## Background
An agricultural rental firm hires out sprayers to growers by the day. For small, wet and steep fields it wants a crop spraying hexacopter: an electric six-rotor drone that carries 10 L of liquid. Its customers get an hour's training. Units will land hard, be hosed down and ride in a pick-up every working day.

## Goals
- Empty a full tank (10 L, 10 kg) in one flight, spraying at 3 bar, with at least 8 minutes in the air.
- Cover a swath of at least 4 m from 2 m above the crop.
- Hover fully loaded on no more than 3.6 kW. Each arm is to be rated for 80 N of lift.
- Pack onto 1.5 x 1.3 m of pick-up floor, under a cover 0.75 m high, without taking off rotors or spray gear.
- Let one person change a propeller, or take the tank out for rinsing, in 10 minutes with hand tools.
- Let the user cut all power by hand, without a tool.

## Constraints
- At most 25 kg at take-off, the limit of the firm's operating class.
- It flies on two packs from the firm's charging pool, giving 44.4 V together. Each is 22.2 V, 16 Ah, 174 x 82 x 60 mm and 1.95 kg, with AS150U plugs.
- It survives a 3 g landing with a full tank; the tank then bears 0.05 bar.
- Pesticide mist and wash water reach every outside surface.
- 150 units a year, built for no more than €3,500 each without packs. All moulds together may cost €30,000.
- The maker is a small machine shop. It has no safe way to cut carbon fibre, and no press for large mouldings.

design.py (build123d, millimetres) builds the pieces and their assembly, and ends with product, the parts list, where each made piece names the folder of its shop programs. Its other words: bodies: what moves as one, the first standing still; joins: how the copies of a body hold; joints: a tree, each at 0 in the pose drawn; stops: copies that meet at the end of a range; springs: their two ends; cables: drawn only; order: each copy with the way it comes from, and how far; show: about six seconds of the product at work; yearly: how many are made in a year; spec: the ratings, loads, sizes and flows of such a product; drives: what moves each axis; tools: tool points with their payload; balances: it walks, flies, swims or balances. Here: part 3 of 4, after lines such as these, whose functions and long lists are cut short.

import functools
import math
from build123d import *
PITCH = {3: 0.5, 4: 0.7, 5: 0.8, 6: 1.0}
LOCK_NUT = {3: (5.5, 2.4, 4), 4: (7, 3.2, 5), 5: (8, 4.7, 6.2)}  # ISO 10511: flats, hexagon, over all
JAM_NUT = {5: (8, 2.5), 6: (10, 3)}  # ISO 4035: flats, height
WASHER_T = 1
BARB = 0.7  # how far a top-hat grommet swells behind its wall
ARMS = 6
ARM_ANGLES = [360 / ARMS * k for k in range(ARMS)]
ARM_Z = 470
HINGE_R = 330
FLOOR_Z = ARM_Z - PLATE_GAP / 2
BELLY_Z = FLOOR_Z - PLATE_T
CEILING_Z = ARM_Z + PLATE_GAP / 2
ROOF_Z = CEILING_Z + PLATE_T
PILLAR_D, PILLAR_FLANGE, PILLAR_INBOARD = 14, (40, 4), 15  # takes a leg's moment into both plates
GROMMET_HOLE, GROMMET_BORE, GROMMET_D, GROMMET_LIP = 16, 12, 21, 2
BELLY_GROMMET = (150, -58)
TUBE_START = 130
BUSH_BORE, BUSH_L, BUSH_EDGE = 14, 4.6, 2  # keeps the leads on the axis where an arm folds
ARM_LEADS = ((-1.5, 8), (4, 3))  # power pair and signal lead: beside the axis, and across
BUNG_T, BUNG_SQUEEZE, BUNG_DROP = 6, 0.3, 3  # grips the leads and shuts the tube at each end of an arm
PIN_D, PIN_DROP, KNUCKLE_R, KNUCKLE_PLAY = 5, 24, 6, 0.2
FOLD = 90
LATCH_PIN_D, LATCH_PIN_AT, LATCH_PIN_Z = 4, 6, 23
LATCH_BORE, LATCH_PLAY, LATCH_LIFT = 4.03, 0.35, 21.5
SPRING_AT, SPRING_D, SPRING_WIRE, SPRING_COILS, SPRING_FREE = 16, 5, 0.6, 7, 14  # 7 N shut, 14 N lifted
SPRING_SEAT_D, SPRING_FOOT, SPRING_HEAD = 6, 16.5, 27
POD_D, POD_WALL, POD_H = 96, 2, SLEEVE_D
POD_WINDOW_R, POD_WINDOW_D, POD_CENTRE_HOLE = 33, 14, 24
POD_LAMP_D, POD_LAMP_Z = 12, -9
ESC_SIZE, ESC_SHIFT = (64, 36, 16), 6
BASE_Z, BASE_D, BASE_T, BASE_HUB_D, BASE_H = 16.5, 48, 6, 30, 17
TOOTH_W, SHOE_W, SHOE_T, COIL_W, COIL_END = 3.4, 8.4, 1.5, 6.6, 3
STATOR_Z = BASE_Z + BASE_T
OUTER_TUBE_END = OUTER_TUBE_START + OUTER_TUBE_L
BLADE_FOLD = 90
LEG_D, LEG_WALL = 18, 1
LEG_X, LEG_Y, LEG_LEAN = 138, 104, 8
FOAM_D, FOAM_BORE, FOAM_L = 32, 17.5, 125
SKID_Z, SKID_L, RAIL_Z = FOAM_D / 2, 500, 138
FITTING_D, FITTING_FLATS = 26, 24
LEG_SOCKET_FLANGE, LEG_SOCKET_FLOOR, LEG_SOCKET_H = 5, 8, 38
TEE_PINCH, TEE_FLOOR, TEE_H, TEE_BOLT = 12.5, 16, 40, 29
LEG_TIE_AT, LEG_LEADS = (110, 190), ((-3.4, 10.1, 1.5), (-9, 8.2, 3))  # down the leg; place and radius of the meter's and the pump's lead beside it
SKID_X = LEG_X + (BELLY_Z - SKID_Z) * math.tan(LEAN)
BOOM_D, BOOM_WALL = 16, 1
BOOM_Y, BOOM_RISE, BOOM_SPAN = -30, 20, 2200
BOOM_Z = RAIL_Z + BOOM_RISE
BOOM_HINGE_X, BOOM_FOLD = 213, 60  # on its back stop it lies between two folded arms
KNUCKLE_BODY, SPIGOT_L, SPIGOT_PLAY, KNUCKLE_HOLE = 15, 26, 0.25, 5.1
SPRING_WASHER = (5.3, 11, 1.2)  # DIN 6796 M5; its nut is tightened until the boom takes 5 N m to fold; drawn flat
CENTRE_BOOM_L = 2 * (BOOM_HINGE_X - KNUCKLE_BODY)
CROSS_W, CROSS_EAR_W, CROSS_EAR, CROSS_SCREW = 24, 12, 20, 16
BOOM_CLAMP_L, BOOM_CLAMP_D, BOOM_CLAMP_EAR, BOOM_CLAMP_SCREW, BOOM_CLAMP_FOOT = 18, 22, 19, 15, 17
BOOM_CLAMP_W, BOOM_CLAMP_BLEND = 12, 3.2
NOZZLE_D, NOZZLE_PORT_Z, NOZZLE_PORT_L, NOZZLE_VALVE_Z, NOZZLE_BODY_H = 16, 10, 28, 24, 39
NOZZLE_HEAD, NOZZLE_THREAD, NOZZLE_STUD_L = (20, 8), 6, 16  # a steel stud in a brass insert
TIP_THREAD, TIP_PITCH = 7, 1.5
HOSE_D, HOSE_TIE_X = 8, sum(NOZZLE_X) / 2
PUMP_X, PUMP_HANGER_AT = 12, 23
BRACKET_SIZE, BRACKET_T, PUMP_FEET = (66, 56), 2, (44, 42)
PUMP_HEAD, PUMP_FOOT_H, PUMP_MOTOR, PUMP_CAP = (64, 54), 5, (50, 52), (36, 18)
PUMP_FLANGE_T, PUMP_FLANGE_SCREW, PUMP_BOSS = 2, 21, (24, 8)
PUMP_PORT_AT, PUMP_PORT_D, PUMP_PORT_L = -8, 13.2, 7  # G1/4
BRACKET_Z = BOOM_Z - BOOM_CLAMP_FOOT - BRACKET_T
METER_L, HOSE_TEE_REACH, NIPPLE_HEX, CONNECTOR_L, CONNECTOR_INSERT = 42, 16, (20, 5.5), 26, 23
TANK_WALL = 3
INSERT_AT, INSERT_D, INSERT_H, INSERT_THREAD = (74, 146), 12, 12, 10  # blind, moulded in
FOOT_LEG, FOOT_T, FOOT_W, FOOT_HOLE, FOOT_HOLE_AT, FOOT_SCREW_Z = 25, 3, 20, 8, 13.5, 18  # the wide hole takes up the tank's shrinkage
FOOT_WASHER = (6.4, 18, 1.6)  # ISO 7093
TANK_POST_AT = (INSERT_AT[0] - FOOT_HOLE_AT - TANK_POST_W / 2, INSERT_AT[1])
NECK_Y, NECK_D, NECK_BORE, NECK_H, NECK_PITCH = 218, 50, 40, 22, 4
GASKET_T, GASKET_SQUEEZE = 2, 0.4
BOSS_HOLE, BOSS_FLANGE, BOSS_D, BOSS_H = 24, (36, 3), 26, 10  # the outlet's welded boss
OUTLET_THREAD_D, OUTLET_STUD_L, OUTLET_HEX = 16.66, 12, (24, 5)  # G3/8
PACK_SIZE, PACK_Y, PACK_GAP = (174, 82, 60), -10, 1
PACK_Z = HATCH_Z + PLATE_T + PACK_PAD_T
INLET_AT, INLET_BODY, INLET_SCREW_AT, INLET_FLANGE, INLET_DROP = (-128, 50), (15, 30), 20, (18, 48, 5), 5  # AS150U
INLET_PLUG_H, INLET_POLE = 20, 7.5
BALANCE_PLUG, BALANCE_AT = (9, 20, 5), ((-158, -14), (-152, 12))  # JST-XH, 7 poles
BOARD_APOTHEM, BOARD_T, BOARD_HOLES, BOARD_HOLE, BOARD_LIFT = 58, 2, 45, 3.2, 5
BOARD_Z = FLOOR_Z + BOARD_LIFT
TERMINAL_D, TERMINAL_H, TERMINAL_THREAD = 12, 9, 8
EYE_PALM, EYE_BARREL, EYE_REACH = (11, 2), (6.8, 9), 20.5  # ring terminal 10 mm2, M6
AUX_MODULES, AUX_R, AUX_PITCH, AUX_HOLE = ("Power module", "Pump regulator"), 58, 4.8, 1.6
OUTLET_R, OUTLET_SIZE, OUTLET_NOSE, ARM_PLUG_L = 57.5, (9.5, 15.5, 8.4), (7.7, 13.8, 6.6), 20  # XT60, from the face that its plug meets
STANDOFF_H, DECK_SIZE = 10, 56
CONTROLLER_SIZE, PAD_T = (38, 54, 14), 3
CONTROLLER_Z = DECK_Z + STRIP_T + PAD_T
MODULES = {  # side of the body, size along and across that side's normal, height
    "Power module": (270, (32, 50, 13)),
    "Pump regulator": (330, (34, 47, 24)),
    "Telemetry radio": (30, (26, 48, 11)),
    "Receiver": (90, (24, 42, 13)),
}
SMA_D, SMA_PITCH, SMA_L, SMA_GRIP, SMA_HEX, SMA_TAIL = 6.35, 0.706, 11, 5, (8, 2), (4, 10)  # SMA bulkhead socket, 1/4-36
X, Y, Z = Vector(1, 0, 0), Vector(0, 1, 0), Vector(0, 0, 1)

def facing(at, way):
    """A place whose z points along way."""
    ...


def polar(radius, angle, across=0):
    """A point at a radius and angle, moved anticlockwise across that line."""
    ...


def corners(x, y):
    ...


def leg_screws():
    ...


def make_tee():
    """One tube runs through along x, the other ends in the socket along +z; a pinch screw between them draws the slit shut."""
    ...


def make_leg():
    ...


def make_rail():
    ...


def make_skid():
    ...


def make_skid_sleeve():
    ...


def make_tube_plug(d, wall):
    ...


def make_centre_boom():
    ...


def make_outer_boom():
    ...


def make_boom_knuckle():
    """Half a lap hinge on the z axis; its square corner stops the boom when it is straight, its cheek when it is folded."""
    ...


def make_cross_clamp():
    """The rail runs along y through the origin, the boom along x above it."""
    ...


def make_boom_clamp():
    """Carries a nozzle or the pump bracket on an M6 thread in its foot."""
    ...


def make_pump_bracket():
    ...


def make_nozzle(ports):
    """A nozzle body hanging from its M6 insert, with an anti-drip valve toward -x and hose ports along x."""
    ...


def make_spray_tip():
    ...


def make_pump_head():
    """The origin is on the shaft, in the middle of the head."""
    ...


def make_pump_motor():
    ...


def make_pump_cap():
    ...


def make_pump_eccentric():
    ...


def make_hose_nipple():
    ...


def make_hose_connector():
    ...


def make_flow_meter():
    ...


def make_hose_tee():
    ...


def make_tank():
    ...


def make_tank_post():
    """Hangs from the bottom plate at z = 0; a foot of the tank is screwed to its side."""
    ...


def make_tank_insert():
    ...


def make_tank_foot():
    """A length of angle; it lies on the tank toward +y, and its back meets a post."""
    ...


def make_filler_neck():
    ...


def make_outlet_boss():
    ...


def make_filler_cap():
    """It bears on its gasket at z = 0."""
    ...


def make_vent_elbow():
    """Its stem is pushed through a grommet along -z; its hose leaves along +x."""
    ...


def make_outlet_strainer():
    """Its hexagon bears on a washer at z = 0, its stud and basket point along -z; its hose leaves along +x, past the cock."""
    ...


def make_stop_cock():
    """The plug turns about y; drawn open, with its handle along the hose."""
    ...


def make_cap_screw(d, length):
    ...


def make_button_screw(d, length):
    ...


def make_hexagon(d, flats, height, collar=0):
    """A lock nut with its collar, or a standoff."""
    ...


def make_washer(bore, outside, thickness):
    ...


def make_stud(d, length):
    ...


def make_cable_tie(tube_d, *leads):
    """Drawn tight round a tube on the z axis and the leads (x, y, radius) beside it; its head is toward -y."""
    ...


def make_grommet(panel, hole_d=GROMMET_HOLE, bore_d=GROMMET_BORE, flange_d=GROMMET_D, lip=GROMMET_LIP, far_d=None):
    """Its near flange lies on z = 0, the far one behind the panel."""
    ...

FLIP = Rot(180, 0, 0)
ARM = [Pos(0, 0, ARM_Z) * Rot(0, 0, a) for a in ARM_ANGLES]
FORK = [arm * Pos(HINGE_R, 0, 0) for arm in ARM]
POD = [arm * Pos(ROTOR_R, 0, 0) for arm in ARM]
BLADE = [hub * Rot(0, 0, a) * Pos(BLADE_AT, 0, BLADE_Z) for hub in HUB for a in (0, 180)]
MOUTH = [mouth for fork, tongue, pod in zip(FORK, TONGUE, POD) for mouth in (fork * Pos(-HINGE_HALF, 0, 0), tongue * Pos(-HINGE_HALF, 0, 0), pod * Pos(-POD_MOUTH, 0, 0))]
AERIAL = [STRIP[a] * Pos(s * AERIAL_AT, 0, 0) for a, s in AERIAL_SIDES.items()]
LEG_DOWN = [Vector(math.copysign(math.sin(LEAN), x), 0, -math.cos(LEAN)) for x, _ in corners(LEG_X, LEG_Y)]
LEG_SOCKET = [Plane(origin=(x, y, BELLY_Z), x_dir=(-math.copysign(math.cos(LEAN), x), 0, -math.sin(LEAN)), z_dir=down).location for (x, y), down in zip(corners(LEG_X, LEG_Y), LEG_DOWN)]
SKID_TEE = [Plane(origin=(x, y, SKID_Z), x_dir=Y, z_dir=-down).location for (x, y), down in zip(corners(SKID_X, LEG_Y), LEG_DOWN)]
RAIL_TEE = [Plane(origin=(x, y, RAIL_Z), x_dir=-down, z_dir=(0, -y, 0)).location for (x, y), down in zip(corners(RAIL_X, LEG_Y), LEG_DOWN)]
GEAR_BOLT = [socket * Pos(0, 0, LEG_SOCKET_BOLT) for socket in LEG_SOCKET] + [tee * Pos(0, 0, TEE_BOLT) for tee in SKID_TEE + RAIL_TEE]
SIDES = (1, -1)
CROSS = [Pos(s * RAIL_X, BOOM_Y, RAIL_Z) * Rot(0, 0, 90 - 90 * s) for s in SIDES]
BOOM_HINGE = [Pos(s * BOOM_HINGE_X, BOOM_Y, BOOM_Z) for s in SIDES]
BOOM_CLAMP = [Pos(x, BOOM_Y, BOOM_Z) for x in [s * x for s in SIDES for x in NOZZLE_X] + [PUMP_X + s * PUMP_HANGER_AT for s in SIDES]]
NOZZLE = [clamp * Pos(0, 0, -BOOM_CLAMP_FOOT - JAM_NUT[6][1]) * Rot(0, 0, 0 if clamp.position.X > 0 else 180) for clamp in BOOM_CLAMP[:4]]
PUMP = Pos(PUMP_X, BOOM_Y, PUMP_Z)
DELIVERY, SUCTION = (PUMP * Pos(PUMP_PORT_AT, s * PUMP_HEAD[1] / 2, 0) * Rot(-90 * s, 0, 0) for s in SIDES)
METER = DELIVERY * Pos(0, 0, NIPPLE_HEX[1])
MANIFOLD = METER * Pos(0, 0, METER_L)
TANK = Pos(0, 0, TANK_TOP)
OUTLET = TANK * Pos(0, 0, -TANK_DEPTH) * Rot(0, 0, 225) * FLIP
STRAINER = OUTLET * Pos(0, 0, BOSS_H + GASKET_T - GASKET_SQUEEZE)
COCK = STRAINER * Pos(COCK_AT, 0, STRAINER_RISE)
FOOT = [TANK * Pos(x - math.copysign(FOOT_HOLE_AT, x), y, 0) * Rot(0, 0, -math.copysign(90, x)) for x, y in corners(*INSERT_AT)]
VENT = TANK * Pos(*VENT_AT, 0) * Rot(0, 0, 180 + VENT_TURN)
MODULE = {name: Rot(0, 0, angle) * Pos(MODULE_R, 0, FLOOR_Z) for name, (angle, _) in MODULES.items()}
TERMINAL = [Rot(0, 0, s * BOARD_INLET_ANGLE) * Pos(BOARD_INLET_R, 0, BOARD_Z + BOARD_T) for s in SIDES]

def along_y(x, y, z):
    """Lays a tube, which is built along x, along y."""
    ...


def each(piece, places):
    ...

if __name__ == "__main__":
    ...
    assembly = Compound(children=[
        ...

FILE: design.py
        *each(make_button_screw(4, 12), [Pos(x, y, FLOOR_Z + PILLAR_FLANGE[1]) for x, y in leg_screws()]),  # Leg screw
        *each(make_leg(), [socket * Pos(0, 0, LEG_SOCKET_FLOOR) * Rot(0, -90, 0) * Rot(90, 0, 0) for socket in LEG_SOCKET]),  # Leg
        *each(make_tee(), SKID_TEE + RAIL_TEE),  # Tee
        *each(make_cap_screw(3, 20), [tee * facing((0, FITTING_FLATS / 2, TEE_PINCH), Y) for tee in SKID_TEE + RAIL_TEE]),  # Tee screw
        *each(make_button_screw(4, 30), [place * facing((0, FITTING_FLATS / 2, 0), Y) for place in GEAR_BOLT]),  # Gear bolt
        *each(make_hexagon(4, *LOCK_NUT[4]), [place * facing((0, -FITTING_FLATS / 2, 0), -Y) for place in GEAR_BOLT]),  # Gear nut
        *each(make_rail(), [tee * Pos(0, 0, TEE_FLOOR) * Rot(0, -90, 0) for tee in RAIL_TEE[::3]]),  # Rail
        *each(make_skid(), [along_y(s * SKID_X, -SKID_L / 2, SKID_Z) for s in SIDES]),  # Skid
        *each(make_skid_sleeve(), [along_y(x, y - FOAM_L / 2, SKID_Z) for x, y in corners(SKID_X, (SKID_L - FOAM_L) / 2)]),  # Skid sleeve
        *each(make_tube_plug(LEG_D, LEG_WALL), [facing((x, y, SKID_Z), (0, y, 0)) for x, y in corners(SKID_X, SKID_L / 2)]),  # Skid plug
        *each(make_cable_tie(LEG_D, *LEG_LEADS), [LEG_SOCKET[0] * Pos(0, 0, z) for z in LEG_TIE_AT]),  # Leg tie

        *each(make_cross_clamp(), CROSS),  # Cross clamp
        *each(make_cap_screw(3, 12), [cross * place for cross in CROSS for place in (facing((CROSS_EAR_W / 2, 0, -CROSS_SCREW), X), facing((0, CROSS_EAR_W / 2, BOOM_RISE + CROSS_SCREW), Y))]),  # Cross clamp screw
        Pos(-CENTRE_BOOM_L / 2, BOOM_Y, BOOM_Z) * make_centre_boom(),  # Centre boom-1
        *each(make_boom_knuckle(), [hinge * Rot(0, 90 - 90 * s + a, 0) for hinge, s in zip(BOOM_HINGE, SIDES) for a in (0, 180)]),  # Boom knuckle
        *each(make_washer(5.3, 15, WASHER_T), [hinge * Pos(0, 0, -WASHER_T / 2) for hinge in BOOM_HINGE]),  # Friction washer
        *each(make_washer(*SPRING_WASHER), [hinge * Pos(0, 0, BOOM_D / 2) for hinge in BOOM_HINGE]),  # Spring washer
        *each(make_cap_screw(5, 25), [hinge * Pos(0, 0, BOOM_D / 2 + SPRING_WASHER[2]) for hinge in BOOM_HINGE]),  # Boom bolt
        *each(make_hexagon(5, *LOCK_NUT[5]), [hinge * Pos(0, 0, -BOOM_D / 2) * FLIP for hinge in BOOM_HINGE]),  # Boom nut
        *each(make_outer_boom(), [hinge * Rot(0, 0, 90 - 90 * s) * Pos(KNUCKLE_BODY, 0, 0) for hinge, s in zip(BOOM_HINGE, SIDES)]),  # Outer boom
        *each(make_tube_plug(BOOM_D, BOOM_WALL), [facing((s * BOOM_SPAN / 2, BOOM_Y, BOOM_Z), s * X) for s in SIDES]),  # Boom plug
        *each(make_boom_clamp(), BOOM_CLAMP),  # Boom clamp
        *each(make_cap_screw(3, 12), [clamp * facing((0, -BOOM_CLAMP_W / 2, BOOM_CLAMP_SCREW), -Y) for clamp in BOOM_CLAMP]),  # Boom clamp screw
        *each(make_nozzle((-1, 1)), NOZZLE[::2]),  # Line nozzle
        *each(make_nozzle((-1,)), NOZZLE[1::2]),  # End nozzle
        *each(make_stud(6, NOZZLE_STUD_L), [nozzle * Pos(0, 0, NOZZLE_STUD_L - NOZZLE_THREAD) for nozzle in NOZZLE]),  # Nozzle stud
        *each(make_hexagon(6, *JAM_NUT[6]), NOZZLE),  # Nozzle nut
        *each(make_cable_tie(BOOM_D, (0, (BOOM_D + HOSE_D) / 2, HOSE_D / 2)), [Plane(origin=(s * HOSE_TIE_X, BOOM_Y, BOOM_Z), x_dir=-Y, z_dir=X).location for s in SIDES]),  # Hose tie
        *each(make_spray_tip(), [nozzle * Pos(0, 0, -NOZZLE_BODY_H) for nozzle in NOZZLE]),  # Spray tip
        Pos(PUMP_X, BOOM_Y, BRACKET_Z) * make_pump_bracket(),  # Pump bracket-1
        *each(make_button_screw(6, 10), [Pos(PUMP_X + s * PUMP_HANGER_AT, BOOM_Y, BRACKET_Z) * FLIP for s in SIDES]),  # Bracket screw
        PUMP * make_pump_head(),  # Pump head-1
        PUMP * make_pump_motor(),  # Pump motor-1
        PUMP * make_pump_cap(),  # Pump cap-1
        PUMP * make_pump_eccentric(),  # Pump eccentric-1
        *each(make_button_screw(3, 8), [PUMP * facing((-PUMP_HEAD[0] / 2 - PUMP_FLANGE_T, y, z), -X) for y, z in corners(PUMP_FLANGE_SCREW, PUMP_FLANGE_SCREW)]),  # Flange screw
        *each(make_button_screw(4, 12), [Pos(PUMP_X + x, BOOM_Y + y, BRACKET_Z + BRACKET_T) for x, y in corners(PUMP_FEET[0] / 2, PUMP_FEET[1] / 2)]),  # Pump screw
        SUCTION * make_hose_connector(),  # Hose connector-1
        DELIVERY * make_hose_nipple(),  # Hose nipple-1
        METER * make_flow_meter(),  # Flow meter-1
        MANIFOLD * make_hose_tee(),  # Hose tee-1

        TANK * make_tank(),  # Tank-1
        *each(make_tank_insert(), [TANK * Pos(x, y, 0) for x, y in corners(*INSERT_AT)]),  # Tank insert
        *each(make_tank_foot(), FOOT),  # Tank foot
        *each(make_washer(*FOOT_WASHER), [foot * Pos(0, FOOT_HOLE_AT, FOOT_T) for foot in FOOT]),  # Foot washer
        *each(make_button_screw(6, 12), [foot * Pos(0, FOOT_HOLE_AT, FOOT_T + FOOT_WASHER[2]) for foot in FOOT]),  # Foot screw
        *each(make_tank_post(), [Pos(x, y, BELLY_Z) for x, y in corners(*TANK_POST_AT)]),  # Tank post
        *each(make_button_screw(6, 10), [Pos(x, y, FLOOR_Z) for x, y in corners(*TANK_POST_AT)]),  # Post screw
        *each(make_button_screw(5, 12), [foot * facing((0, FOOT_T, FOOT_SCREW_Z), Y) for foot in FOOT]),  # Tank screw
        TANK * Pos(0, NECK_Y, 0) * make_filler_neck(),  # Filler neck-1
        TANK * Pos(0, NECK_Y, NECK_H) * make_washer(NECK_D - 8, NECK_D, GASKET_T),  # Cap gasket-1
        TANK * Pos(0, NECK_Y, NECK_H + GASKET_T - GASKET_SQUEEZE) * make_filler_cap(),  # Filler cap-1
        OUTLET * make_outlet_boss(),  # Outlet boss-1
        OUTLET * Pos(0, 0, BOSS_H) * make_washer(17, OUTLET_HEX[0], GASKET_T),  # Outlet gasket-1
        STRAINER * make_outlet_strainer(),  # Outlet strainer-1

        COCK * make_stop_cock(),  # Stop cock-1
        VENT * make_grommet(TANK_WALL, far_d=GROMMET_HOLE + 2 * BARB),  # Tank grommet-1
        VENT * Pos(0, 0, GROMMET_LIP) * make_vent_elbow(),  # Vent elbow-1
    ])


# ---- Pieces
ALUMINIUM, SHEET, PLATE, LAMINATE = "aluminium 6061-T6", "aluminium 5052-H32", "aluminium 7075-T6", "phenolic laminate"
BLACK, CARBON, BRIGHT = "#17171b anodised aluminium", "#34363e anodised aluminium", "aluminium"
MADE = {
    "Bottom plate": (PLATE, CARBON), "Top plate": (PLATE, CARBON), "Hatch": (PLATE, CARBON), "Side strip": (LAMINATE, "#141417 plastic"), "Lamp strip": (LAMINATE, "#141417 plastic"),
    "Controller deck": (LAMINATE, "#24252a plastic"), "Distribution board": ("FR4", "green plastic"), "Battery pad": ("foam", "black rubber"), "Controller pad": ("foam", "black rubber"),
    "Spacer": (ALUMINIUM, BLACK), "Root clamp": (ALUMINIUM, BLACK), "Root cap": (ALUMINIUM, BLACK), "Mast base": (ALUMINIUM, BLACK), "Mast": (ALUMINIUM, CARBON),
    "Inner tube": (ALUMINIUM, CARBON), "Outer tube": (ALUMINIUM, CARBON), "Hinge fork": (ALUMINIUM, BLACK), "Hinge tongue": (ALUMINIUM, BLACK), "Latch": (PLATE, BLACK),
    "Hinge pin": ("stainless steel 420", "stainless steel"), "Cable bush": ("ABS", "black plastic"), "Blade bush": ("stainless steel 303", "stainless steel"), "Bearing spacer": (ALUMINIUM, BRIGHT),
    "Latch spring": ("stainless steel 304", "stainless steel"),
    "Motor mount": (ALUMINIUM, BLACK), "Pod cover": (SHEET, BLACK), "Motor base": (ALUMINIUM, BLACK), "Motor bell": (ALUMINIUM, BLACK), "Motor shaft": ("stainless steel 420", "stainless steel"),
    "Hub": (ALUMINIUM, CARBON), "Hub plate": (ALUMINIUM, CARBON), "Blade CW": ("PA6-GF30", "#4b505e plastic"), "Blade CCW": ("PA6-GF30", "#4b505e plastic"),
    "Leg socket": (ALUMINIUM, BLACK), "Tee": (ALUMINIUM, BLACK), "Leg": (ALUMINIUM, BRIGHT), "Rail": (ALUMINIUM, BRIGHT), "Skid": (ALUMINIUM, BRIGHT), "Skid sleeve": ("foam", "#363945 rubber"),
    "Cross clamp": (ALUMINIUM, BLACK), "Centre boom": (ALUMINIUM, BRIGHT), "Outer boom": (ALUMINIUM, CARBON), "Boom knuckle": (ALUMINIUM, BLACK), "Boom clamp": (ALUMINIUM, BLACK),
    "Pump bracket": (SHEET, BLACK), "Tank": ("HDPE", "#f1f1ee plastic"), "Tank post": (ALUMINIUM, BRIGHT), "Tank foot": (ALUMINIUM, BRIGHT),
    "Aerial strip": (LAMINATE, "#141417 plastic"), "Leg pillar": (ALUMINIUM, BLACK), "Strap loop": (ALUMINIUM, BLACK), "Hatch gasket": ("foam", "black rubber"), "Lead bung": ("rubber EPDM", "black rubber"),
}
STANDARD = {
    "Belly screw": "ISO7380 M3x8", "Clocking screw": "ISO7380 M3x8", "Root screw": "ISO7380 M3x30", "Roof screw": "ISO7380 M3x8", "Board screw": "ISO7380 M3x12", "Deck screw": "ISO7380 M3x6",
    "Mast screw": "ISO7380 M3x6", "Socket screw": "ISO7380 M3x6", "Hinge clip": "DIN6799 4", "Thrust washer": "NYLON M5", "Latch pin": "ISO2338 4x24", "Catch pin": "ISO2338 4x24",
    "Pinch screw": "ISO4762 M3x14", "Outer clamp screw": "ISO7380 M3x5", "Loop screw": "ISO7380 M3x6", "Terminal screw": "ISO7380 M6x8", "Cover screw": "ISO7380 M3x8", "Motor screw": "ISO4762 M4x8",
    "Shaft screw": "ISO7380 M4x8", "Hub screw": "ISO7380 M4x25", "Blade screw": "ISO7380 M5x22", "Blade spring": "DIN137 M8", "Pivot washer": "ISO7089 M5",
    "Blade nut": "ISO4035 M5", "Nozzle nut": "ISO4035 M6", "Nozzle stud": "ROD M6x16", "Hatch screw": "ISO7380 M3x12", "Foot screw": "ISO7380 M6x12", "Post screw": "ISO7380 M6x10",
    "Leg screw": "ISO7380 M4x12", "Tee screw": "ISO4762 M3x20", "Gear bolt": "ISO7380 M4x30", "Gear nut": "ISO10511 M4", "Cross clamp screw": "ISO4762 M3x12", "Boom bolt": "ISO4762 M5x25", "Boom nut": "ISO7040 M5",
    "Boom clamp screw": "ISO4762 M3x12", "Bracket screw": "ISO7380 M6x10", "Pump screw": "ISO7380 M4x12", "Flange screw": "ISO7380 M3x8", "Tank screw": "ISO7380 M5x12",
}


def thread(male, d, start, end, pitch=None):
    return {"male": male, "d": d, "pitch": pitch or PITCH[d], "from": list(start), "to": list(end)}


def unit(name, material, finish, grams, *threads, **more):
    return {"bought": name, "material": material, "finish": finish, "grams": grams, **({"threads": list(threads)} if threads else {}), **more}


PIPE_PITCH = 1.337  # G1/4 and G3/8
PUMP_MOTOR_NAME = "DC motor 12 V 45 W, 3000 rpm, with flange and eccentric for a diaphragm pump"
STATOR_NAME = "wound stator of frameless outrunner motor 8308, 24 slots, 170 KV, 44.4 V 40 A, laminated from 0.2 mm electrical steel, varnished"
BEARING_NAME = "sealed ball bearing 6900-2RS C3, 10 x 22 x 6, stainless"
OUTLET_NAME = "tank outlet G3/8 with 50 mesh strainer, swivel elbow and stop cock, 12 mm push-in"
NOZZLE_THREADS = thread(False, 6, (0, 0, 0), (0, 0, -NOZZLE_THREAD)), thread(True, NOZZLE_D, (0, 0, -NOZZLE_BODY_H), (0, 0, TIP_THREAD + 1 - NOZZLE_BODY_H), TIP_PITCH)
PORT_STUD = thread(True, PUMP_PORT_D, (0, 0, 0), (0, 0, -PUMP_PORT_L), PIPE_PITCH)
UNITS = {
    "Status lamp": unit("status LED module 5 V 0.5 W", "PC", "#d9d9de plastic", 10),
    "Pod lamp": unit("potted LED lamp 12 mm, 5 V 0.3 W", "PC", "white plastic", 2),
    "Cable grommet": unit("rubber grommet for a 16 mm hole, 16 x 12, 1.5 mm panel", "rubber", "black rubber", 1.5, flexible=True),
    "Antenna grommet": unit("rubber grommet for a 5 mm hole, 5 x 3, 1.5 mm panel", "rubber", "black rubber", 0.19, flexible=True),
    "Tank grommet": unit("top-hat tank grommet with a retaining bead, for a 16 mm hole and a 13 mm stem, 3 mm wall, FKM", "rubber FKM", "black rubber", 2, flexible=True),
    "Board spacer": unit("nylon round spacer M3 x 5, plain, outside 6", "PA6", "white plastic", 0.1),
    "Hatch spacer": unit("round spacer M3 x 2, bore 3.2, outside 6, nylon", "PA6", "black plastic", 0.05),
    "Standoff": unit("brass board pillar M3 x 10, tapped through", "brass", "brass", 1.6, thread(False, 3, (0, 0, 0), (0, 0, STANDOFF_H))),
    "Arm socket": unit("XT60PW-F board socket, 60 A", "PA6", "#f0b400 plastic", 4),
    "Arm plug": unit("XT60 plug, 60 A", "PA6", "#f0b400 plastic", 4),
    "Battery socket": unit("AS150U panel socket with M3 brass nuts, 7 mm contacts, 150 A", "PA6", "#f08a1c plastic", 20,
                           *[thread(False, 3, (0, s * INLET_SCREW_AT, 0), (0, s * INLET_SCREW_AT, INLET_FLANGE[2])) for s in SIDES]),
    "Battery plug": unit("AS150U anti-spark plug, 7 mm contacts, 150 A", "PA6", "#f08a1c plastic", 18),
    "Board terminal": unit("solder-in board terminal, M6 female, tinned brass, 200 A", "brass", "tin", 7, thread(False, 6, (0, 0, TERMINAL_H), (0, 0, TERMINAL_H - TERMINAL_THREAD))),
    "Ring terminal": unit("bare ring terminal 10 mm2, M6", "copper, tinned", "tin", 3.6),
    "Balance plug": unit("JST-XH balance plug, 7 poles", "PA6", "white plastic", 1),
    "Battery": unit("lithium polymer battery pack 6S 22.2 V 16 Ah 15C, with protection board and thermistor", "PVC", "#d9dce0 plastic", 1950),
    "Strap": unit("hook-and-loop battery strap 25 x 600 with buckle", "fabric", "#1a1b20 plastic", 16, flexible=True),
    "Flight controller": unit("flight controller for sprayers 5 V 3 W, with gyroscopes, accelerometers and barometer", "aluminium", "aluminium", 48),
    "Power module": unit("power module 12S to 5 V 3 A, with voltage sensing", "ABS", "black plastic", 30),
    "Pump regulator": unit("pump regulator 15-60 V in, 12 V 6 A out, pulse command", "aluminium", "blackened steel", 55),
    "Telemetry radio": unit("telemetry radio 915 MHz, 5 V 0.5 W", "ABS", "black plastic", 18),
    "Receiver": unit("radio receiver 2.4 GHz S.BUS, 5 V 0.3 W", "ABS", "black plastic", 12),
    "Aerial socket": unit("SMA bulkhead socket on a coaxial lead, 50 ohm", "brass", "brass", 3, thread(True, SMA_D, (0, 0, SMA_L), (0, 0, 0), SMA_PITCH)),
    "Aerial nut": unit("panel nut 1/4-36 for an SMA socket", "brass", "brass", 0.4, thread(False, SMA_D, (0, 0, 0), (0, 0, SMA_HEX[1]), SMA_PITCH)),
    **{name: unit(f"elbow whip aerial {band}, SMA, 108 long", "TPE", "black plastic", 8, thread(False, SMA_D, (0, 0, SMA_L - SMA_GRIP), (0, 0, SMA_L), SMA_PITCH))
       for name, band in (("Telemetry aerial", "915 MHz"), ("Control aerial", "2.4 GHz"))},
    "Antenna": unit("GNSS antenna with compass, 5 V 0.5 W", "ASA", "white plastic", 32),
    "Speed controller": unit("potted field-oriented speed controller 12S 60 A, limited to 40 A in the phases and 5000 rpm", "aluminium", "#2b2d33 plastic", 62),
    "Stator core": unit(STATOR_NAME, "steel", "steel", 115),
    "Stator winding": unit(STATOR_NAME, "copper", "copper", 70),
    "Magnet ring": unit("rotor magnet ring of frameless outrunner motor 8308, 28 poles, N42SH", "steel", "nickel", 87),
    "Bearing outer ring": unit(BEARING_NAME, "stainless steel", "stainless steel", 6.5),
    "Bearing inner ring": unit(BEARING_NAME, "stainless steel", "stainless steel", 3),
    "Wave washer": unit("wave spring washer for bearing 608, 21.6 x 17.8 x 0.3, 30 N", "spring steel", "bright steel", 0.277, flexible=True),
    "Tube rivet": unit("blind rivet 3.2 x 8, dome, aluminium, grip 3.5 to 5", "aluminium AlMg3.5", "aluminium", 0.38, set=True),
    "Shim": unit("shim washer 10 x 14 x 1, stainless", "stainless steel", "stainless steel", 0.6),
    "Shaft washer": unit("large washer ISO7093 M4, 12 x 1, stainless", "stainless steel", "stainless steel", 0.8),
    "Blade washer": unit("ptfe washer M8, 8.4 x 16 x 1", "PTFE", "white plastic", 0.3),
    "Friction washer": unit("phenolic friction washer M5, 5.3 x 15 x 1", LAMINATE, "black plastic", 0.2),
    "Spring washer": unit("conical spring washer DIN 6796 M5, 5.3 x 11 x 1.2, stainless", "stainless steel", "stainless steel", 0.7),
    **dict.fromkeys(("Leg tie", "Hose tie"), unit("cable tie 3.6 x 140, nylon, 180 N", "PA6", "black plastic", 0.7, flexible=True)),
    "Skid plug": unit("ribbed rubber end plug for tube dia. 18 x 1", "rubber EPDM", "black rubber", 2),
    "Boom plug": unit("ribbed rubber end plug for tube dia. 16 x 1", "rubber EPDM", "black rubber", 1.5),
    "Line nozzle": unit("spray nozzle body with anti-drip valve, two 8 mm push-in ports, M6 brass insert", "PP-GF30", "black plastic", 24, *NOZZLE_THREADS),
    "End nozzle": unit("spray nozzle body with anti-drip valve, one 8 mm push-in port, M6 brass insert", "PP-GF30", "black plastic", 22, *NOZZLE_THREADS),
    "Spray tip": unit("flat fan spray tip 110 deg, 0.4 L/min at 3 bar, in a screw cap with seal and filter", "acetal (POM)", "#22b894 plastic", 4, thread(False, NOZZLE_D, (0, 0, TIP_THREAD), (0, 0, 0), TIP_PITCH)),
    "Pump head": unit("diaphragm pump head with valves and a bypass relief valve set to 4.5 bar, 3.5 L/min, 5 bar, G1/4 ports", "PA6", "black plastic", 115,
                      *[thread(False, 3, (-PUMP_HEAD[0] / 2, y, z), (7 - PUMP_HEAD[0] / 2, y, z)) for y, z in corners(PUMP_FLANGE_SCREW, PUMP_FLANGE_SCREW)],
                      *[thread(False, 4, (x, y, PUMP_HEAD[1] / 2 + PUMP_FOOT_H), (x, y, PUMP_HEAD[1] / 2 + PUMP_FOOT_H - 12)) for x, y in corners(PUMP_FEET[0] / 2, PUMP_FEET[1] / 2)],
                      *[thread(False, PUMP_PORT_D, (PUMP_PORT_AT, s * PUMP_HEAD[1] / 2, 0), (PUMP_PORT_AT, s * (PUMP_HEAD[1] / 2 - PUMP_PORT_L - 2), 0), PIPE_PITCH) for s in SIDES]),
    "Pump motor": unit(PUMP_MOTOR_NAME, "steel", "#e4e4e2 paint", 230),
    "Pump cap": unit("end cap for a pump motor, 24 mm boss", "PVC", "black plastic", 12),
    "Pump eccentric": unit(PUMP_MOTOR_NAME, "steel", "steel", 22),
    "Flow meter": unit("turbine flow meter 0.3-6 L/min, 5 V, G1/4 ports", "acetal (POM)", "black plastic", 26,
                       *[thread(False, PUMP_PORT_D, (0, 0, z), (0, 0, z + s * (PUMP_PORT_L + 2)), PIPE_PITCH) for z, s in ((0, 1), (METER_L, -1))]),
    "Hose connector": unit("push-in hose connector G1/4, 12 mm tube", "acetal (POM)", "black plastic", 6, PORT_STUD),
    "Hose nipple": unit("double nipple G1/4 for hose fittings", "acetal (POM)", "black plastic", 4, PORT_STUD, thread(True, PUMP_PORT_D, (0, 0, NIPPLE_HEX[1]), (0, 0, NIPPLE_HEX[1] + PUMP_PORT_L), PIPE_PITCH)),
    "Hose tee": unit("push-in branch tee G1/4, 8 mm tube", "acetal (POM)", "black plastic", 16, PORT_STUD),
    "Tank insert": unit("blind mould-in insert M6 with hexagon flange, for rotation moulding, stainless", "stainless steel", "stainless steel", 12, thread(False, 6, (0, 0, 0), (0, 0, -INSERT_THREAD))),
    "Foot washer": unit("large washer ISO7093 M6, 18 x 1.6, stainless", "stainless steel", "stainless steel", 2.8),
    "Filler neck": unit("spin-weld filler neck 50 x 4 for rotation-moulded tanks", "HDPE", "#f1f1ee plastic", 19, thread(True, NECK_D, (0, 0, NECK_H), (0, 0, NECK_H - 16), NECK_PITCH)),
    "Cap gasket": unit("flat cap gasket 42 x 50 x 2, FKM", "rubber FKM", "black rubber", 2),
    "Filler cap": unit("screw cap 50 x 4 for canisters", "PP", "black plastic", 18, thread(False, NECK_D, (0, 0, -2), (0, 0, -16), NECK_PITCH)),
    "Outlet boss": unit("spin-weld boss G3/8 for rotation-moulded tanks", "HDPE", "#f1f1ee plastic", 5, thread(False, OUTLET_THREAD_D, (0, 0, BOSS_H), (0, 0, -TANK_WALL), PIPE_PITCH)),
    "Outlet gasket": unit("flat gasket 17 x 24 x 2, FKM", "rubber FKM", "black rubber", 0.8),
    "Outlet strainer": unit(OUTLET_NAME, "PP", "#2f55b8 plastic", 15, thread(True, OUTLET_THREAD_D, (0, 0, 0), (0, 0, -OUTLET_STUD_L), PIPE_PITCH)),
    "Stop cock": unit(OUTLET_NAME, "PP", "black plastic", 2),
    "Vent elbow": unit("tank vent elbow with a one-way valve that lets air in, 12 mm push-in", "PP", "white plastic", 7),
}
pieces = {name: {"folder": name.lower().replace(" ", "_"), "material": material, "finish": finish} for name, (material, finish) in MADE.items()}
pieces |= {name: {"bought": size, **({} if "NYLON" in size else {"finish": "stainless steel"})} for name, size in STANDARD.items()} | UNITS


def names(piece, count, group=0):
    """The copies of a piece that belong to one arm or side, each of which has count of them."""
    return [f"{piece}-{count * group + i + 1}" for i in range(count)]


def blade_name(k, i):
    return f"Blade {'CCW' if k % 2 else 'CW'}-{k // 2 * 2 + i + 1}"


def at(place, x=0, y=0, z=0):
    return [round(v, 3) for v in (place * Pos(x, y, z)).position]


def way(place, x, y, z):
    return [round(v, 6) for v in ((place * Pos(x, y, z)).position - place.position).normalized()]


def put(copies, source=None, travel=30, **more):
    return {"put": copies if isinstance(copies, list) else [copies], **({"from": list(source), "travel": travel} if source else {}), **more}


def group(name, *steps):
    return {"group": name, "steps": list(steps)}


UP, DOWN = (0, 0, 1), (0, 0, -1)
bodies, joins, joints, stops, springs, drives = {"frame": ["Bottom plate-1"]}, [], [], [], [], []


# ---- Arms, latches, rotors and blades
for k in range(ARMS):
    n, fork, pod = k + 1, FORK[k], POD[k]
    outer_fixings = names("Pinch screw", 3, k)[1:] + names("Tube rivet", 6, k)[2:] + names("Lead bung", 2, k)[1:]
    bodies[f"arm {n}"] = [f"{piece}-{n}" for piece in ("Hinge tongue", "Catch pin", "Outer tube", "Motor mount", "Pod cover", "Speed controller", "Pod lamp", "Motor base", "Wave washer", "Stator core", "Stator winding")]
    bodies[f"arm {n}"] += outer_fixings + names("Cable bush", 2, k)[1:] + names("Cover screw", 4, k) + names("Motor screw", 4, k) + names("Bearing outer ring", 2, k)
    bodies[f"latch {n}"] = [f"Latch-{n}"]
    bodies[f"rotor {n}"] = [f"{piece}-{n}" for piece in ("Motor bell", "Magnet ring", "Motor shaft", "Shim", "Bearing spacer", "Shaft washer", "Shaft screw", "Hub", "Hub plate")]
    bodies[f"rotor {n}"] += names("Bearing inner ring", 2, k) + names("Blade washer", 4, k) + [name for piece in ("Hub screw", "Blade screw", "Blade nut", "Blade bush", "Blade spring", "Pivot washer") for name in names(piece, 2, k)]
    joins += [[f"{a}-{n}", f"{b}-{n}", how] for a, b, how in (
        ("Latch pin", "Hinge fork", "press"), ("Catch pin", "Hinge tongue", "press"), ("Hinge clip", "Hinge pin", "snap"), ("Inner tube", "Hinge fork", "clamp"), ("Outer tube", "Hinge tongue", "clamp"),
        ("Outer tube", "Motor mount", "clamp"), ("Speed controller", "Pod cover", "glue"), ("Pod lamp", "Motor mount", "glue"), ("Stator core", "Motor base", "glue"),
        ("Magnet ring", "Motor bell", "glue"), ("Motor shaft", "Motor bell", "press"), ("Arm plug", "Arm socket", "press"))]
    joins += [[names("Bearing outer ring", 2, k)[0], f"Motor base-{n}", "press"]] + [[ring, f"Motor shaft-{n}", "press"] for ring in names("Bearing inner ring", 2, k)]
    joins += [[bush, f"{half}-{n}", "glue"] for bush, half in zip(names("Cable bush", 2, k), ("Hinge fork", "Hinge tongue"))]
    joins += [[bung, f"{tube_name}-{n}", "press"] for bung, tube_name in zip(names("Lead bung", 2, k), ("Inner tube", "Outer tube"))]
    joins += [[f"Arm socket-{n}", "Distribution board-1", "solder"]]
    boom_first = {0: {"boom right": BOOM_FOLD}, ARMS // 2: {"boom left": BOOM_FOLD}}.get(k, {})
    joints += [
        {"name": f"latch {n}", "type": "hinge", "on": "frame", "moves": f"latch {n}", "at": at(fork, -LATCH_PIN_AT, 0, LATCH_PIN_Z), "axis": way(fork, 0, -1, 0), "range": [0, LATCH_LIFT]},
        {"name": f"fold {n}", "type": "hinge", "on": "frame", "moves": f"arm {n}", "at": at(fork, 0, 0, -PIN_DROP), "axis": way(fork, 0, 1, 0), "range": [0, FOLD],
         "after": {f"latch {n}": LATCH_LIFT, **boom_first}, "holds_by": [f"Latch-{n}", f"Catch pin-{n}"]},
        {"name": f"rotor {n}", "type": "hinge", "on": f"arm {n}", "moves": f"rotor {n}", "at": at(pod, 0, 0, BASE_Z), "axis": UP if k % 2 else DOWN},
    ]
    stops += [{"joint": f"fold {n}", "at": end, "between": [f"Hinge tongue-{n}", f"Hinge fork-{n}"]} for end in (0, FOLD)]
    stops += [{"joint": f"latch {n}", "at": 0, "between": [f"Latch-{n}", f"Catch pin-{n}"]}, {"joint": f"latch {n}", "at": LATCH_LIFT, "between": [f"Latch-{n}", f"Hinge fork-{n}"]}]
    springs += [{"copy": f"Latch spring-{n}", "from": ["frame", at(fork, -SPRING_AT, 0, SPRING_FOOT)], "to": [f"latch {n}", at(fork, -SPRING_AT, 0, SPRING_HEAD)]}]
    drives += [{"joint": f"rotor {n}", "by": [f"Stator core-{n}", f"Magnet ring-{n}"], "rated": 1.4, "peak": 2.2, "speed": 5000 * 6}]  # 0.056 N m an ampere; 47 N of thrust as rated, 75 N at the peak
    for i in range(2):
        name = f"blade {n}{'ab'[i]}"
        bodies[name] = [blade_name(k, i)]
        joints += [{"name": name, "type": "hinge", "on": f"rotor {n}", "moves": name, "at": at(BLADE[2 * k + i]), "axis": UP, "range": [-BLADE_FOLD, BLADE_FOLD],
                    "holds_by": [names("Blade washer", 2, 2 * k + i)[1], blade_name(k, i)]}]
        stops += [{"joint": name, "at": s * BLADE_FOLD, "between": [blade_name(k, i), f"Hub-{n}"]} for s in SIDES]

# ---- Boom and pump
for k, name in enumerate(("boom right", "boom left")):
    n, (still, moving) = k + 1, names("Boom knuckle", 2, k)
    bodies[name] = [moving, f"Outer boom-{n}", f"Boom plug-{n}", f"Line nozzle-{n}", f"End nozzle-{n}", *names("Boom clamp", 2, k), *names("Boom clamp screw", 2, k), *names("Spray tip", 2, k)]
    bodies[name] += [*names("Nozzle stud", 2, k), *names("Nozzle nut", 2, k), f"Hose tie-{n}"]
    joints += [{"name": name, "type": "hinge", "on": "frame", "moves": name, "at": at(BOOM_HINGE[k]), "axis": (0, 0, SIDES[k]), "range": [0, BOOM_FOLD], "holds_by": [f"Friction washer-{n}", moving]}]
    stops += [{"joint": name, "at": end, "between": [moving, still]} for end in (0, BOOM_FOLD)]
    joins += [[still, "Centre boom-1", "glue"], [moving, f"Outer boom-{n}", "glue"], [f"Boom plug-{n}", f"Outer boom-{n}", "press"]]
    joins += [[clamp, f"Outer boom-{n}", "clamp"] for clamp in names("Boom clamp", 2, k)] + [[f"Boom clamp-{n + 4}", "Centre boom-1", "clamp"]]
    joins += [[f"Hose tie-{n}", f"Outer boom-{n}", "tie"], [f"Leg tie-{n}", "Leg-1", "tie"]]
    joins += [[f"Cross clamp-{n}", tube_name, "clamp"] for tube_name in (f"Rail-{n}", "Centre boom-1")]
bodies["boom left"] += ["Boom bolt-2", "Spring washer-2", "Boom nut-2"]  # each nut turns with the knuckle under it
joins += [["Pump cap-1", "Pump motor-1", "glue"]]
bodies["pump shaft"] = ["Pump eccentric-1"]
joints += [{"name": "pump", "type": "hinge", "on": "frame", "moves": "pump shaft", "at": at(PUMP, -PUMP_HEAD[0] / 2), "axis": (1, 0, 0)}]
drives += [{"joint": "pump", "by": ["Pump motor-1", "Pump eccentric-1"], "rated": 0.1, "peak": 0.25, "speed": 3000 * 6}]

# ---- Gear, tank and body
for k in range(4):
    n, side = k + 1, k // 2 + 1
    joins += [[f"Skid-{side}", f"Tee-{n}", "clamp"], [f"Leg-{n}", f"Tee-{n + 4}", "clamp"],
              [f"Skid sleeve-{n}", f"Skid-{side}", "press"], [f"Skid plug-{n}", f"Skid-{side}", "press"], [f"Tank insert-{n}", "Tank-1", "overmould"], [f"Hatch spacer-{n}", "Top plate-1", "glue"]]
joins += [[f"{module}-1", "Bottom plate-1", "glue"] for module in MODULES]  # by double-sided foam tape
joins += [["Controller pad-1", "Controller deck-1", "glue"], ["Flight controller-1", "Controller pad-1", "glue"], ["Status lamp-1", "Lamp strip-1", "glue"], ["Battery pad-1", "Hatch-1", "glue"],
          ["Mast-1", "Mast base-1", "glue"], ["Antenna-1", "Mast-1", "glue"], ["Filler neck-1", "Tank-1", "weld"], ["Outlet boss-1", "Tank-1", "weld"],
          ["Tank grommet-1", "Tank-1", "snap"], ["Vent elbow-1", "Tank grommet-1", "press"], ["Hatch gasket-1", "Top plate-1", "glue"]]
for n in (1, 2):
    joins += [[f"Board terminal-{n}", "Distribution board-1", "solder"], [f"Battery plug-{n}", f"Battery socket-{n}", "press"]]
    joins += [[f"Strap-{n}", held, "tie"] for held in names("Battery", 2) + names("Strap loop", 2, n - 1)]
bodies["cock"] = ["Stop cock-1"]
joints += [{"name": "cock", "type": "hinge", "on": "frame", "moves": "cock", "at": at(COCK), "axis": way(COCK, 0, 1, 0), "range": [0, 90], "holds_by": ["Stop cock-1", "Outlet strainer-1"]}]


# ---- Order of assembly
def sleeve_steps(m):
    """Pinch screw and rivets of the sleeve with that number; the rivets clock the tube and leave its bore clear."""
    return [put(f"Pinch screw-{m + 1}", way(MOUTH[m], 0, 1, 0), 20), *[put(rivet, way(MOUTH[m], 0, s, 0), 10) for rivet, s in zip(names("Tube rivet", 2, m), SIDES)]]


def gear_bolt_steps(m):
    return [put(f"Gear bolt-{m + 1}", way(GEAR_BOLT[m], 0, 1, 0), 32), put(f"Gear nut-{m + 1}", way(GEAR_BOLT[m], 0, -1, 0), 10)]


def arm_steps(k):
    n, fork = k + 1, FORK[k]
    out, back, left, right = way(fork, 1, 0, 0), way(fork, -1, 0, 0), way(fork, 0, 1, 0), way(fork, 0, -1, 0)
    lower, upper = zip(names("Bearing outer ring", 2, k), names("Bearing inner ring", 2, k))
    bell = group(f"bell {n}", put(f"Motor bell-{n}"), put(f"Magnet ring-{n}", DOWN, 20), put(f"Motor shaft-{n}", UP, 30), put(f"Shim-{n}", DOWN, 25))
    motor = group(f"motor {n}", put(f"Motor base-{n}"), put(list(lower), DOWN, 10), put([f"Bearing spacer-{n}", f"Wave washer-{n}"], UP, 15), put(list(upper), UP, 10),
                  put([f"Stator core-{n}", f"Stator winding-{n}"], UP, 20), bell, put(f"@bell {n}", UP), put(f"Shaft washer-{n}", DOWN, 10), put(f"Shaft screw-{n}", DOWN, 15))
    cover = group(f"cover {n}", put(f"Pod cover-{n}"), put(f"Speed controller-{n}", UP, 10))
    pod = group(f"pod {n}", put(f"Motor mount-{n}"), put(f"Pod lamp-{n}", out, 10), motor, put(f"@motor {n}", UP, 15), put(names("Motor screw", 4, k), DOWN, 45),
                cover, put(f"@cover {n}", DOWN, 25), put(names("Cover screw", 4, k), DOWN, 15))
    fork_bush, tongue_bush = names("Cable bush", 2, k)
    hinge = group(f"hinge {n}", put(f"Hinge fork-{n}"), put(fork_bush, out, 10), group(f"tongue {n}", put(f"Hinge tongue-{n}"), put(tongue_bush, back, 10)), put(f"@tongue {n}", out, 15),
                  put(names("Thrust washer", 2, k), DOWN, 15), put(f"Hinge pin-{n}", left), put(f"Hinge clip-{n}", DOWN, 10),
                  put(f"Catch pin-{n}", left), put(f"Latch spring-{n}", UP, 15), put(f"Latch-{n}", UP, 20), put(f"Latch pin-{n}", left))
    root_bung, pod_bung = names("Lead bung", 2, k)
    arm = group(f"arm {n}", hinge, put(f"@hinge {n}"), put(f"Inner tube-{n}", back, 40), *sleeve_steps(3 * k), put(root_bung, back, 10),
                put(f"Outer tube-{n}", out, 40), *sleeve_steps(3 * k + 1), put(pod_bung, out, 10), pod, put(f"@pod {n}", out, 40), *sleeve_steps(3 * k + 2))
    return [arm, put(f"@arm {n}", UP, 50), put(names("Root cap", 2, k), UP, 25), put(names("Root screw", 4, k), DOWN, 35), put(f"Arm plug-{n}", out, 12)]


def propeller_steps(k):
    n, washers = k + 1, names("Blade washer", 4, k)
    propeller = group(f"propeller {n}", put(f"Hub-{n}"), put(names("Blade bush", 2, k), UP, 15), put(washers[::2], UP, 15), put([blade_name(k, 0), blade_name(k, 1)], UP, 20),
                      put(washers[1::2], UP, 10), put(names("Blade spring", 2, k), UP, 10), put(f"Hub plate-{n}", UP, 10), put(names("Pivot washer", 2, k), UP, 10),
                      put(names("Blade screw", 2, k), UP, 25), put(names("Blade nut", 2, k), DOWN, 10))
    return [propeller, put(f"@propeller {n}", UP, 10), put(names("Hub screw", 2, k), UP)]


def gear_side(k):
    """One side of the gear: two legs with their sockets, the rail between them, and the skid."""
    n, legs = k + 1, (2 * k, 2 * k + 1)
    up, ends = list(-LEG_DOWN[2 * k]), [(0, math.copysign(1, corners(LEG_X, LEG_Y)[m][1]), 0) for m in legs]
    steps = [put(f"Rail-{n}"), put(f"Cross clamp-{n}", (0, -1, 0), 90)]
    for m, end in zip(legs, ends):
        steps += [put(f"Tee-{m + 5}", end, 35), *gear_bolt_steps(m + 8), put(f"Leg-{m + 1}", up, 150), put(f"Tee screw-{m + 5}", way(RAIL_TEE[m], 0, 1, 0), 25),
                  put(f"Leg socket-{m + 1}", up, 35), *gear_bolt_steps(m), put(f"Tee-{m + 1}", list(LEG_DOWN[m]), 35), *gear_bolt_steps(m + 4)]
    steps += [put(f"Skid-{n}", (0, -1, 0), SKID_L)]
    for m, end in zip(legs, ends):
        steps += [put(f"Tee screw-{m + 1}", way(SKID_TEE[m], 0, 1, 0), 25), put(f"Skid sleeve-{m + 1}", end, FOAM_L + 5), put(f"Skid plug-{m + 1}", end, 15)]
    return [group(f"gear {n}", *steps), put(f"@gear {n}", (SIDES[k], 0, 0), 40)]


def outer_boom_steps(k):
    n, out = k + 1, (SIDES[k], 0, 0)
    (still, moving), clamps = names("Boom knuckle", 2, k), names("Boom clamp", 2, k)
    heads = [group(f"{nozzle} {n}", put(f"{nozzle}-{n}"), put(stud, UP, 10), put(nut, UP, 12), put(clamp, UP, 10), put(tip, DOWN, 10))
             for nozzle, stud, nut, clamp, tip in zip(("Line nozzle", "End nozzle"), names("Nozzle stud", 2, k), names("Nozzle nut", 2, k), clamps, names("Spray tip", 2, k))]
    boom = group(f"boom {n}", put(f"Outer boom-{n}"), heads[0], put(f"@Line nozzle {n}", out, 620), heads[1], put(f"@End nozzle {n}", out, 60), put(names("Boom clamp screw", 2, k), (0, -1, 0), 15),
                 put(f"Boom plug-{n}", out, 15), put(moving, (-SIDES[k], 0, 0)))
    return [put(still, out), put(f"Friction washer-{n}", (0, 0, SIDES[k]), 12), boom, put(f"@boom {n}", (0, 0, SIDES[k]), 20), put(f"Spring washer-{n}", UP, 10),
            put(f"Boom bolt-{n}", UP, 32), put(f"Boom nut-{n}", DOWN, 16)]


order = [
    put("Bottom plate-1"), put("Cable grommet-1", UP, 10), put(names("Root clamp", 12) + names("Spacer", 10), UP, 10),
    put(names("Belly screw", 10) + names("Clocking screw", 6) + names("Outer clamp screw", 6), DOWN, 15), put(names("Tank post", 4), DOWN, 10), put(names("Post screw", 4), UP, 15),
    put(names("Board spacer", 4), UP, 10), group("board", put("Distribution board-1"), put(names("Arm socket", 6) + names("Board terminal", 2), UP, 10)), put("@board", UP, 40), put(names("Standoff", 4), UP, 15),
    put(names("Board screw", 4), DOWN, 20), put("Controller deck-1", UP), put(names("Deck screw", 4), UP, 10), put("Controller pad-1", UP), put("Flight controller-1", UP),
    put([f"{module}-1" for module in MODULES], UP, 40),
    group("gear", put("Centre boom-1"),
          group("pump", put("Pump head-1"), put(["Pump motor-1", "Pump eccentric-1"], (-1, 0, 0), 15), put(names("Flange screw", 4), (-1, 0, 0), 12), put("Pump cap-1", (-1, 0, 0), 12),
                put("Hose nipple-1", (0, 1, 0), 15), put("Flow meter-1", (0, 1, 0), 15), put("Hose tee-1", (0, 1, 0), 15), put("Hose connector-1", (0, -1, 0), 15),
                group("bracket", put("Pump bracket-1"), put(["Boom clamp-5", "Boom clamp-6"], UP, 10), put(names("Bracket screw", 2), DOWN, 15)), put("@bracket", UP, 15), put(names("Pump screw", 4), UP, 15)),
          put("@pump", (1, 0, 0), 240), put(["Boom clamp screw-5", "Boom clamp screw-6"], (0, -1, 0), 15), *gear_side(0), *gear_side(1),
          *[put(name, way(CROSS[k], *side), 15) for k in range(2) for name, side in zip(names("Cross clamp screw", 2, k), ((1, 0, 0), (0, 1, 0)))]),
    put("@gear", DOWN, 20), put(names("Leg pillar", 4), UP, 10), put(names("Leg screw", 12), UP, 15),
    *[step for k in range(ARMS) for step in arm_steps(k)],
    *[group(f"aerial {n}", put(f"Aerial strip-{n}"), put(f"Aerial socket-{n}", way(place, 0, 0, -1), 15), put(f"Aerial nut-{n}", way(place, 0, 0, 1), 15)) for n, place in enumerate(AERIAL, 1)],
    put("@aerial 1", UP, 45), put("@aerial 2", UP, 45), put(names("Side strip", 3) + ["Lamp strip-1"], UP, 45), put("Status lamp-1", (0, -1, 0), 10),
    group("roof", put("Top plate-1"), put("Antenna grommet-1", UP, 10), put(["Mast base-1", *names("Battery socket", 2), *names("Strap loop", 4), "Hatch gasket-1", *names("Hatch spacer", 4)], UP, 15),
          put(names("Mast screw", 3) + names("Socket screw", 4) + names("Loop screw", 8), DOWN, 12), put("Mast-1", UP), put("Antenna-1", UP, 15)),
    put("@roof", UP), put(names("Roof screw", 34), UP, 15), put(names("Ring terminal", 2), path=[[0, 0, 10], [6, 0, 0], [0, 0, 30]]), put(names("Terminal screw", 2), UP),
    put("Hatch-1", UP, 10), put("Battery pad-1", UP, 10), put(names("Hatch screw", 4), UP, 15),
    group("tank", put(names("Tank insert", 4)), put("Tank-1", DOWN, 20), put("Filler neck-1", UP, 10), put("Outlet boss-1", DOWN, 10), put("Outlet gasket-1", DOWN, 10), put(["Outlet strainer-1", "Stop cock-1"], DOWN, 40),
          put("Tank grommet-1", UP, 10), put("Vent elbow-1", UP, 15), put("Cap gasket-1", UP, 10), put("Filler cap-1", UP, 20),
          put(names("Tank foot", 4), UP, 10), put(names("Foot washer", 4), UP, 10), put(names("Foot screw", 4), UP, 15)),
    put("@tank", path=[[0, 0, -16], [0, -480, 0]]), *[put(f"Tank screw-{n}", way(foot, 0, 1, 0), 15) for n, foot in enumerate(FOOT, 1)],
    *[put(f"{aerial}-1", way(place, 0, 0, 1), 10) for aerial, place in zip(("Telemetry aerial", "Control aerial"), AERIAL)],
    *outer_boom_steps(0), *outer_boom_steps(1), put(names("Leg tie", 2) + names("Hose tie", 2), in_place="tied"),
    put(names("Battery", 2), UP), put(names("Strap", 2), in_place="threaded"), put(names("Battery plug", 2) + names("Balance plug", 2), UP, 12),
    *[step for k in range(ARMS) for step in propeller_steps(k)],
]


# ---- Leads and hoses
#   Each rotor: 40 A fuse on the board, XT60 socket, sleeved 12 AWG pair (30 A peak) inside its arm, speed controller, three phase leads; the controller also feeds the pod lamp.
#   The controllers' limits of current and speed are fixed in their firmware, and keep windings, blades, fuses and packs within their ratings at full throttle.
# 12 V, 6 A: fused outlet, pump regulator, two-core lead down the near right leg to the pump motor (4 A).
# 5 V, 3 A: fused outlet, power module, flight controller, which feeds status lamp, receiver, telemetry radio, antenna and flow meter,
#   and sends pulses to the six speed controllers and the pump regulator. There are no brakes, encoders or stop button: the radio disarms the motors.
#   A coaxial lead takes each radio to its whip outside the plates.
# Water: strainer, stop cock, 12 x 9 hose, pump with its bypass, flow meter, tee and 8 x 6 hoses to four tips, 1.6 L/min at 3 bar. The hoses stand among the cables, drawn without their bores
def points(body, place, *spots):
    """Points of a lead, each (x, y, z) and its direction, in the coordinates of a place."""
    return [[body, at(place, *spot[:3]), way(place, *spot[3:])] for spot in spots]


def fixed(*spots):
    return points("frame", Location(), *spots)


def lead(d, finish, *stretches):
    return {"d": d, "finish": finish, "through": [point for stretch in stretches for point in stretch]}


def slack(coil, y):
    """A lead is set to a long coil in each arm tube, which stretches as the arm folds and draws the lead back; it starts and ends at y beside the axis."""
    start, end, turns, radius = coil

    def spot(turn):
        swell = math.sin(math.pi / 2 * min(turn, turns - turn, COIL_RAMP) / COIL_RAMP)
        return Vector(start + (end - start) * turn / turns, *polar(y + (math.copysign(radius, y) - y) * swell, 360 * turn))

    return [(*spot(k / 4), *(spot(k / 4 + 0.01) - spot(k / 4 - 0.01))) for k in range(1, 4 * turns)]


def through_arm(k, y):
    """From the bung at the root to the bung at the pod, on the axis where the arm folds."""
    inner = [(TUBE_START, y, -BUNG_DROP, 1, 0, 0), (TUBE_START + BUNG_T, y, -BUNG_DROP, 1, 0, 0), *slack(INNER_COIL, y), (HINGE_R - COIL_STRAIGHT, y, 0, 1, 0, 0), (HINGE_R - BUSH_L, y, 0, 1, 0, 0)]
    outer = [(HINGE_R + BUSH_L, y, 0, 1, 0, 0), (HINGE_R + COIL_STRAIGHT, y, 0, 1, 0, 0), *slack(OUTER_COIL, y), (OUTER_TUBE_END - BUNG_T, y, -BUNG_DROP, 1, 0, 0), (OUTER_TUBE_END, y, -BUNG_DROP, 1, 0, 0)]
    return points("frame", ARM[k], *inner) + points(f"arm {k + 1}", ARM[k], *outer)


INNER_COIL, OUTER_COIL = (TUBE_START + BUNG_T, HINGE_R - 25, 2, 8), (HINGE_R + 30, OUTER_TUBE_END - 18, 3, 9)  # start, end, turns, radius; they give 55 mm, and the fold takes 38
COIL_RAMP, COIL_STRAIGHT = 0.75, 15  # turns in which a coil opens out; straight run on each side of the fold
WIRE, RED, HOSE = "black rubber", "#d0203a rubber", "#ecece4 plastic"
MAIN_D, ((POWER_Y, POWER_D), (SIGNAL_Y, SIGNAL_D)) = 6.5, ARM_LEADS  # an arm's two leads share a braided sleeve across the fold
BOARD_TOP, PORT_Z = BOARD_Z + BOARD_T, CONTROLLER_Z + CONTROLLER_SIZE[2] / 2
PORT_X, PORT_Y = CONTROLLER_SIZE[0] / 2 - 1, CONTROLLER_SIZE[1] / 2
ESC_IN, ESC_OUT, ESC_TOP = ESC_SHIFT - ESC_SIZE[0] / 2, ESC_SHIFT + ESC_SIZE[0] / 2, ESC_SIZE[2] - POD_H / 2
cables = []
for k, angle in enumerate(ARM_ANGLES):
    arm, side, row = f"arm {k + 1}", math.copysign(1, polar(1, angle)[0]), round(polar(1, angle)[1])
    cables += [
        lead(POWER_D, WIRE, points("frame", ARM[k], (OUTLET_R + ARM_PLUG_L, 0, BOARD_TOP + OUTLET_SIZE[2] / 2 - ARM_Z, 1, 0, 0)), through_arm(k, POWER_Y),
             points(arm, POD[k], (ESC_IN, POWER_Y, ESC_TOP - 4.2, 1, 0, 0))),
        lead(SIGNAL_D, WIRE, fixed((side * PORT_X, 16 * row, PORT_Z, side, 0, 0)), points("frame", ARM[k], (90, SIGNAL_Y, 3, 1, 0, -0.2)), through_arm(k, SIGNAL_Y),
             points(arm, POD[k], (ESC_IN, SIGNAL_Y + 2, ESC_TOP - 4, 1, 0, 0))),
        *[lead(3, colour, points(arm, POD[k], (-14, y, ESC_TOP, 0, 0, 1), (-4, y, 8, 1, 0, 0), (POD_WINDOW_R - 11, y, 8, 1, 0, 0), (POD_WINDOW_R, y, STATOR_Z - COIL_END, 0, 0, 1)))
          for y, colour in ((-3.2, RED), (0, WIRE), (3.2, "#2f55b8 rubber"))],
        lead(2, WIRE, points(arm, POD[k], (ESC_OUT, 0, POD_LAMP_Z, 1, 0, 0), (POD_D / 2 - 3, 0, POD_LAMP_Z, 1, 0, 0))),
    ]

PACK_END, PLUG_TOP, SOCKET_FOOT = -PACK_SIZE[0] / 2, ROOF_Z + INLET_FLANGE[2] + INLET_PLUG_H, CEILING_Z - INLET_DROP
INLET_X, POLE_OUT, POLE_IN = INLET_AT[0], INLET_AT[1] + INLET_POLE, INLET_AT[1] - INLET_POLE

cables += [
    lead(MAIN_D, RED, fixed((PACK_END, -24, PACK_Z + 48, -1, 0, 0), (INLET_X, -POLE_IN, PLUG_TOP, 0, 0, -1))),
    lead(MAIN_D, WIRE, fixed((PACK_END, -62, PACK_Z + 50, -1, 0, 0), (INLET_X, -POLE_OUT, PLUG_TOP, 0, 0, -1))),
    lead(MAIN_D, RED, fixed((PACK_END, 4, PACK_Z + 40, -1, 0, 0), (INLET_X - 12, 0, PACK_Z + 62, -1, 0, 3), (INLET_X - 10, 26, PACK_Z + 86, 0.3, 1, 0), (INLET_X, POLE_OUT, PLUG_TOP + 30, 0, 0, -1), (INLET_X, POLE_OUT, PLUG_TOP, 0, 0, -1))),
    lead(MAIN_D, WIRE, fixed((PACK_END, 34, PACK_Z + 50, -1, 0, 0), (INLET_X, POLE_IN, PLUG_TOP, 0, 0, -1))),
    *[lead(4, RED, fixed((PACK_END, y0, PACK_Z + 22, -1, 0, 0), (x + BALANCE_PLUG[0] / 2, y, ROOF_Z + 16.5, -1, 0, 0))) for y0, (x, y) in zip((-32, 16), BALANCE_AT)],
    *[lead(MAIN_D, colour, fixed((INLET_X, s * POLE_OUT, SOCKET_FOOT, 0, 0, -1), (INLET_X + 22, s * (POLE_OUT - 4), SOCKET_FOOT - 22, 4, -s, 0)),
           points("frame", terminal, (EYE_REACH, 0, TERMINAL_H + EYE_BARREL[0] / 2, -1, 0, 0))) for s, colour, terminal in zip(SIDES, (RED, WIRE), TERMINAL)],
    lead(MAIN_D, RED, fixed((INLET_X, POLE_IN, SOCKET_FOOT, 0, 0, -1), (INLET_X + 20, POLE_IN - 10, SOCKET_FOOT - 22, 2, -1, 0), (INLET_X + 42, 0, SOCKET_FOOT - 7, 0, -1, 0),
                            (INLET_X + 20, 10 - POLE_IN, SOCKET_FOOT - 22, -2, -1, 0), (INLET_X, -POLE_IN, SOCKET_FOOT, 0, 0, 1))),
]


def module_port(name, outward, across, sense, height=7):
    """A lead's end on a module's inner or outer face, running outward (sense 1) or inward."""
    return points("frame", MODULE[name], (outward * MODULES[name][1][0] / 2, across, height, sense, 0, 0))


def aux_outlet(name):
    return points("frame", Rot(0, 0, MODULES[name][0]), (AUX_R, 0, BOARD_TOP + 2, 1, 0, 0))


def to_aerial(k):
    """Between a leg's pillar and an arm's clamp to the socket in the strip."""
    return points("frame", AERIAL[k], (-SIDES[k] * 4, -3, -36, SIDES[k] * 0.5, 0.3, 1), (0, 0, -SMA_TAIL[1] - 10, 0, 0, 1), (0, 0, -SMA_TAIL[1], 0, 0, 1))


def down_the_leg(dx, dy, beside):
    """Through the bottom plate and down the near right leg, to which it is tied."""
    x, y = BELLY_GROMMET[0] + dx, BELLY_GROMMET[1] + dy
    tied = points("frame", LEG_SOCKET[0], *[(*beside[:2], z, 0, 0, 1) for z in LEG_TIE_AT])
    return fixed((x, y, BELLY_Z - GROMMET_LIP, 0, 0, -1)) + tied + fixed((x + 8, y - 16, 165, -0.4, 0.3, -1), (x - 38, y + 14, 118, -1, 0.4, 0))


PUMP_PORT_X = PUMP_X + PUMP_PORT_AT
METER_Y = METER.position.Y
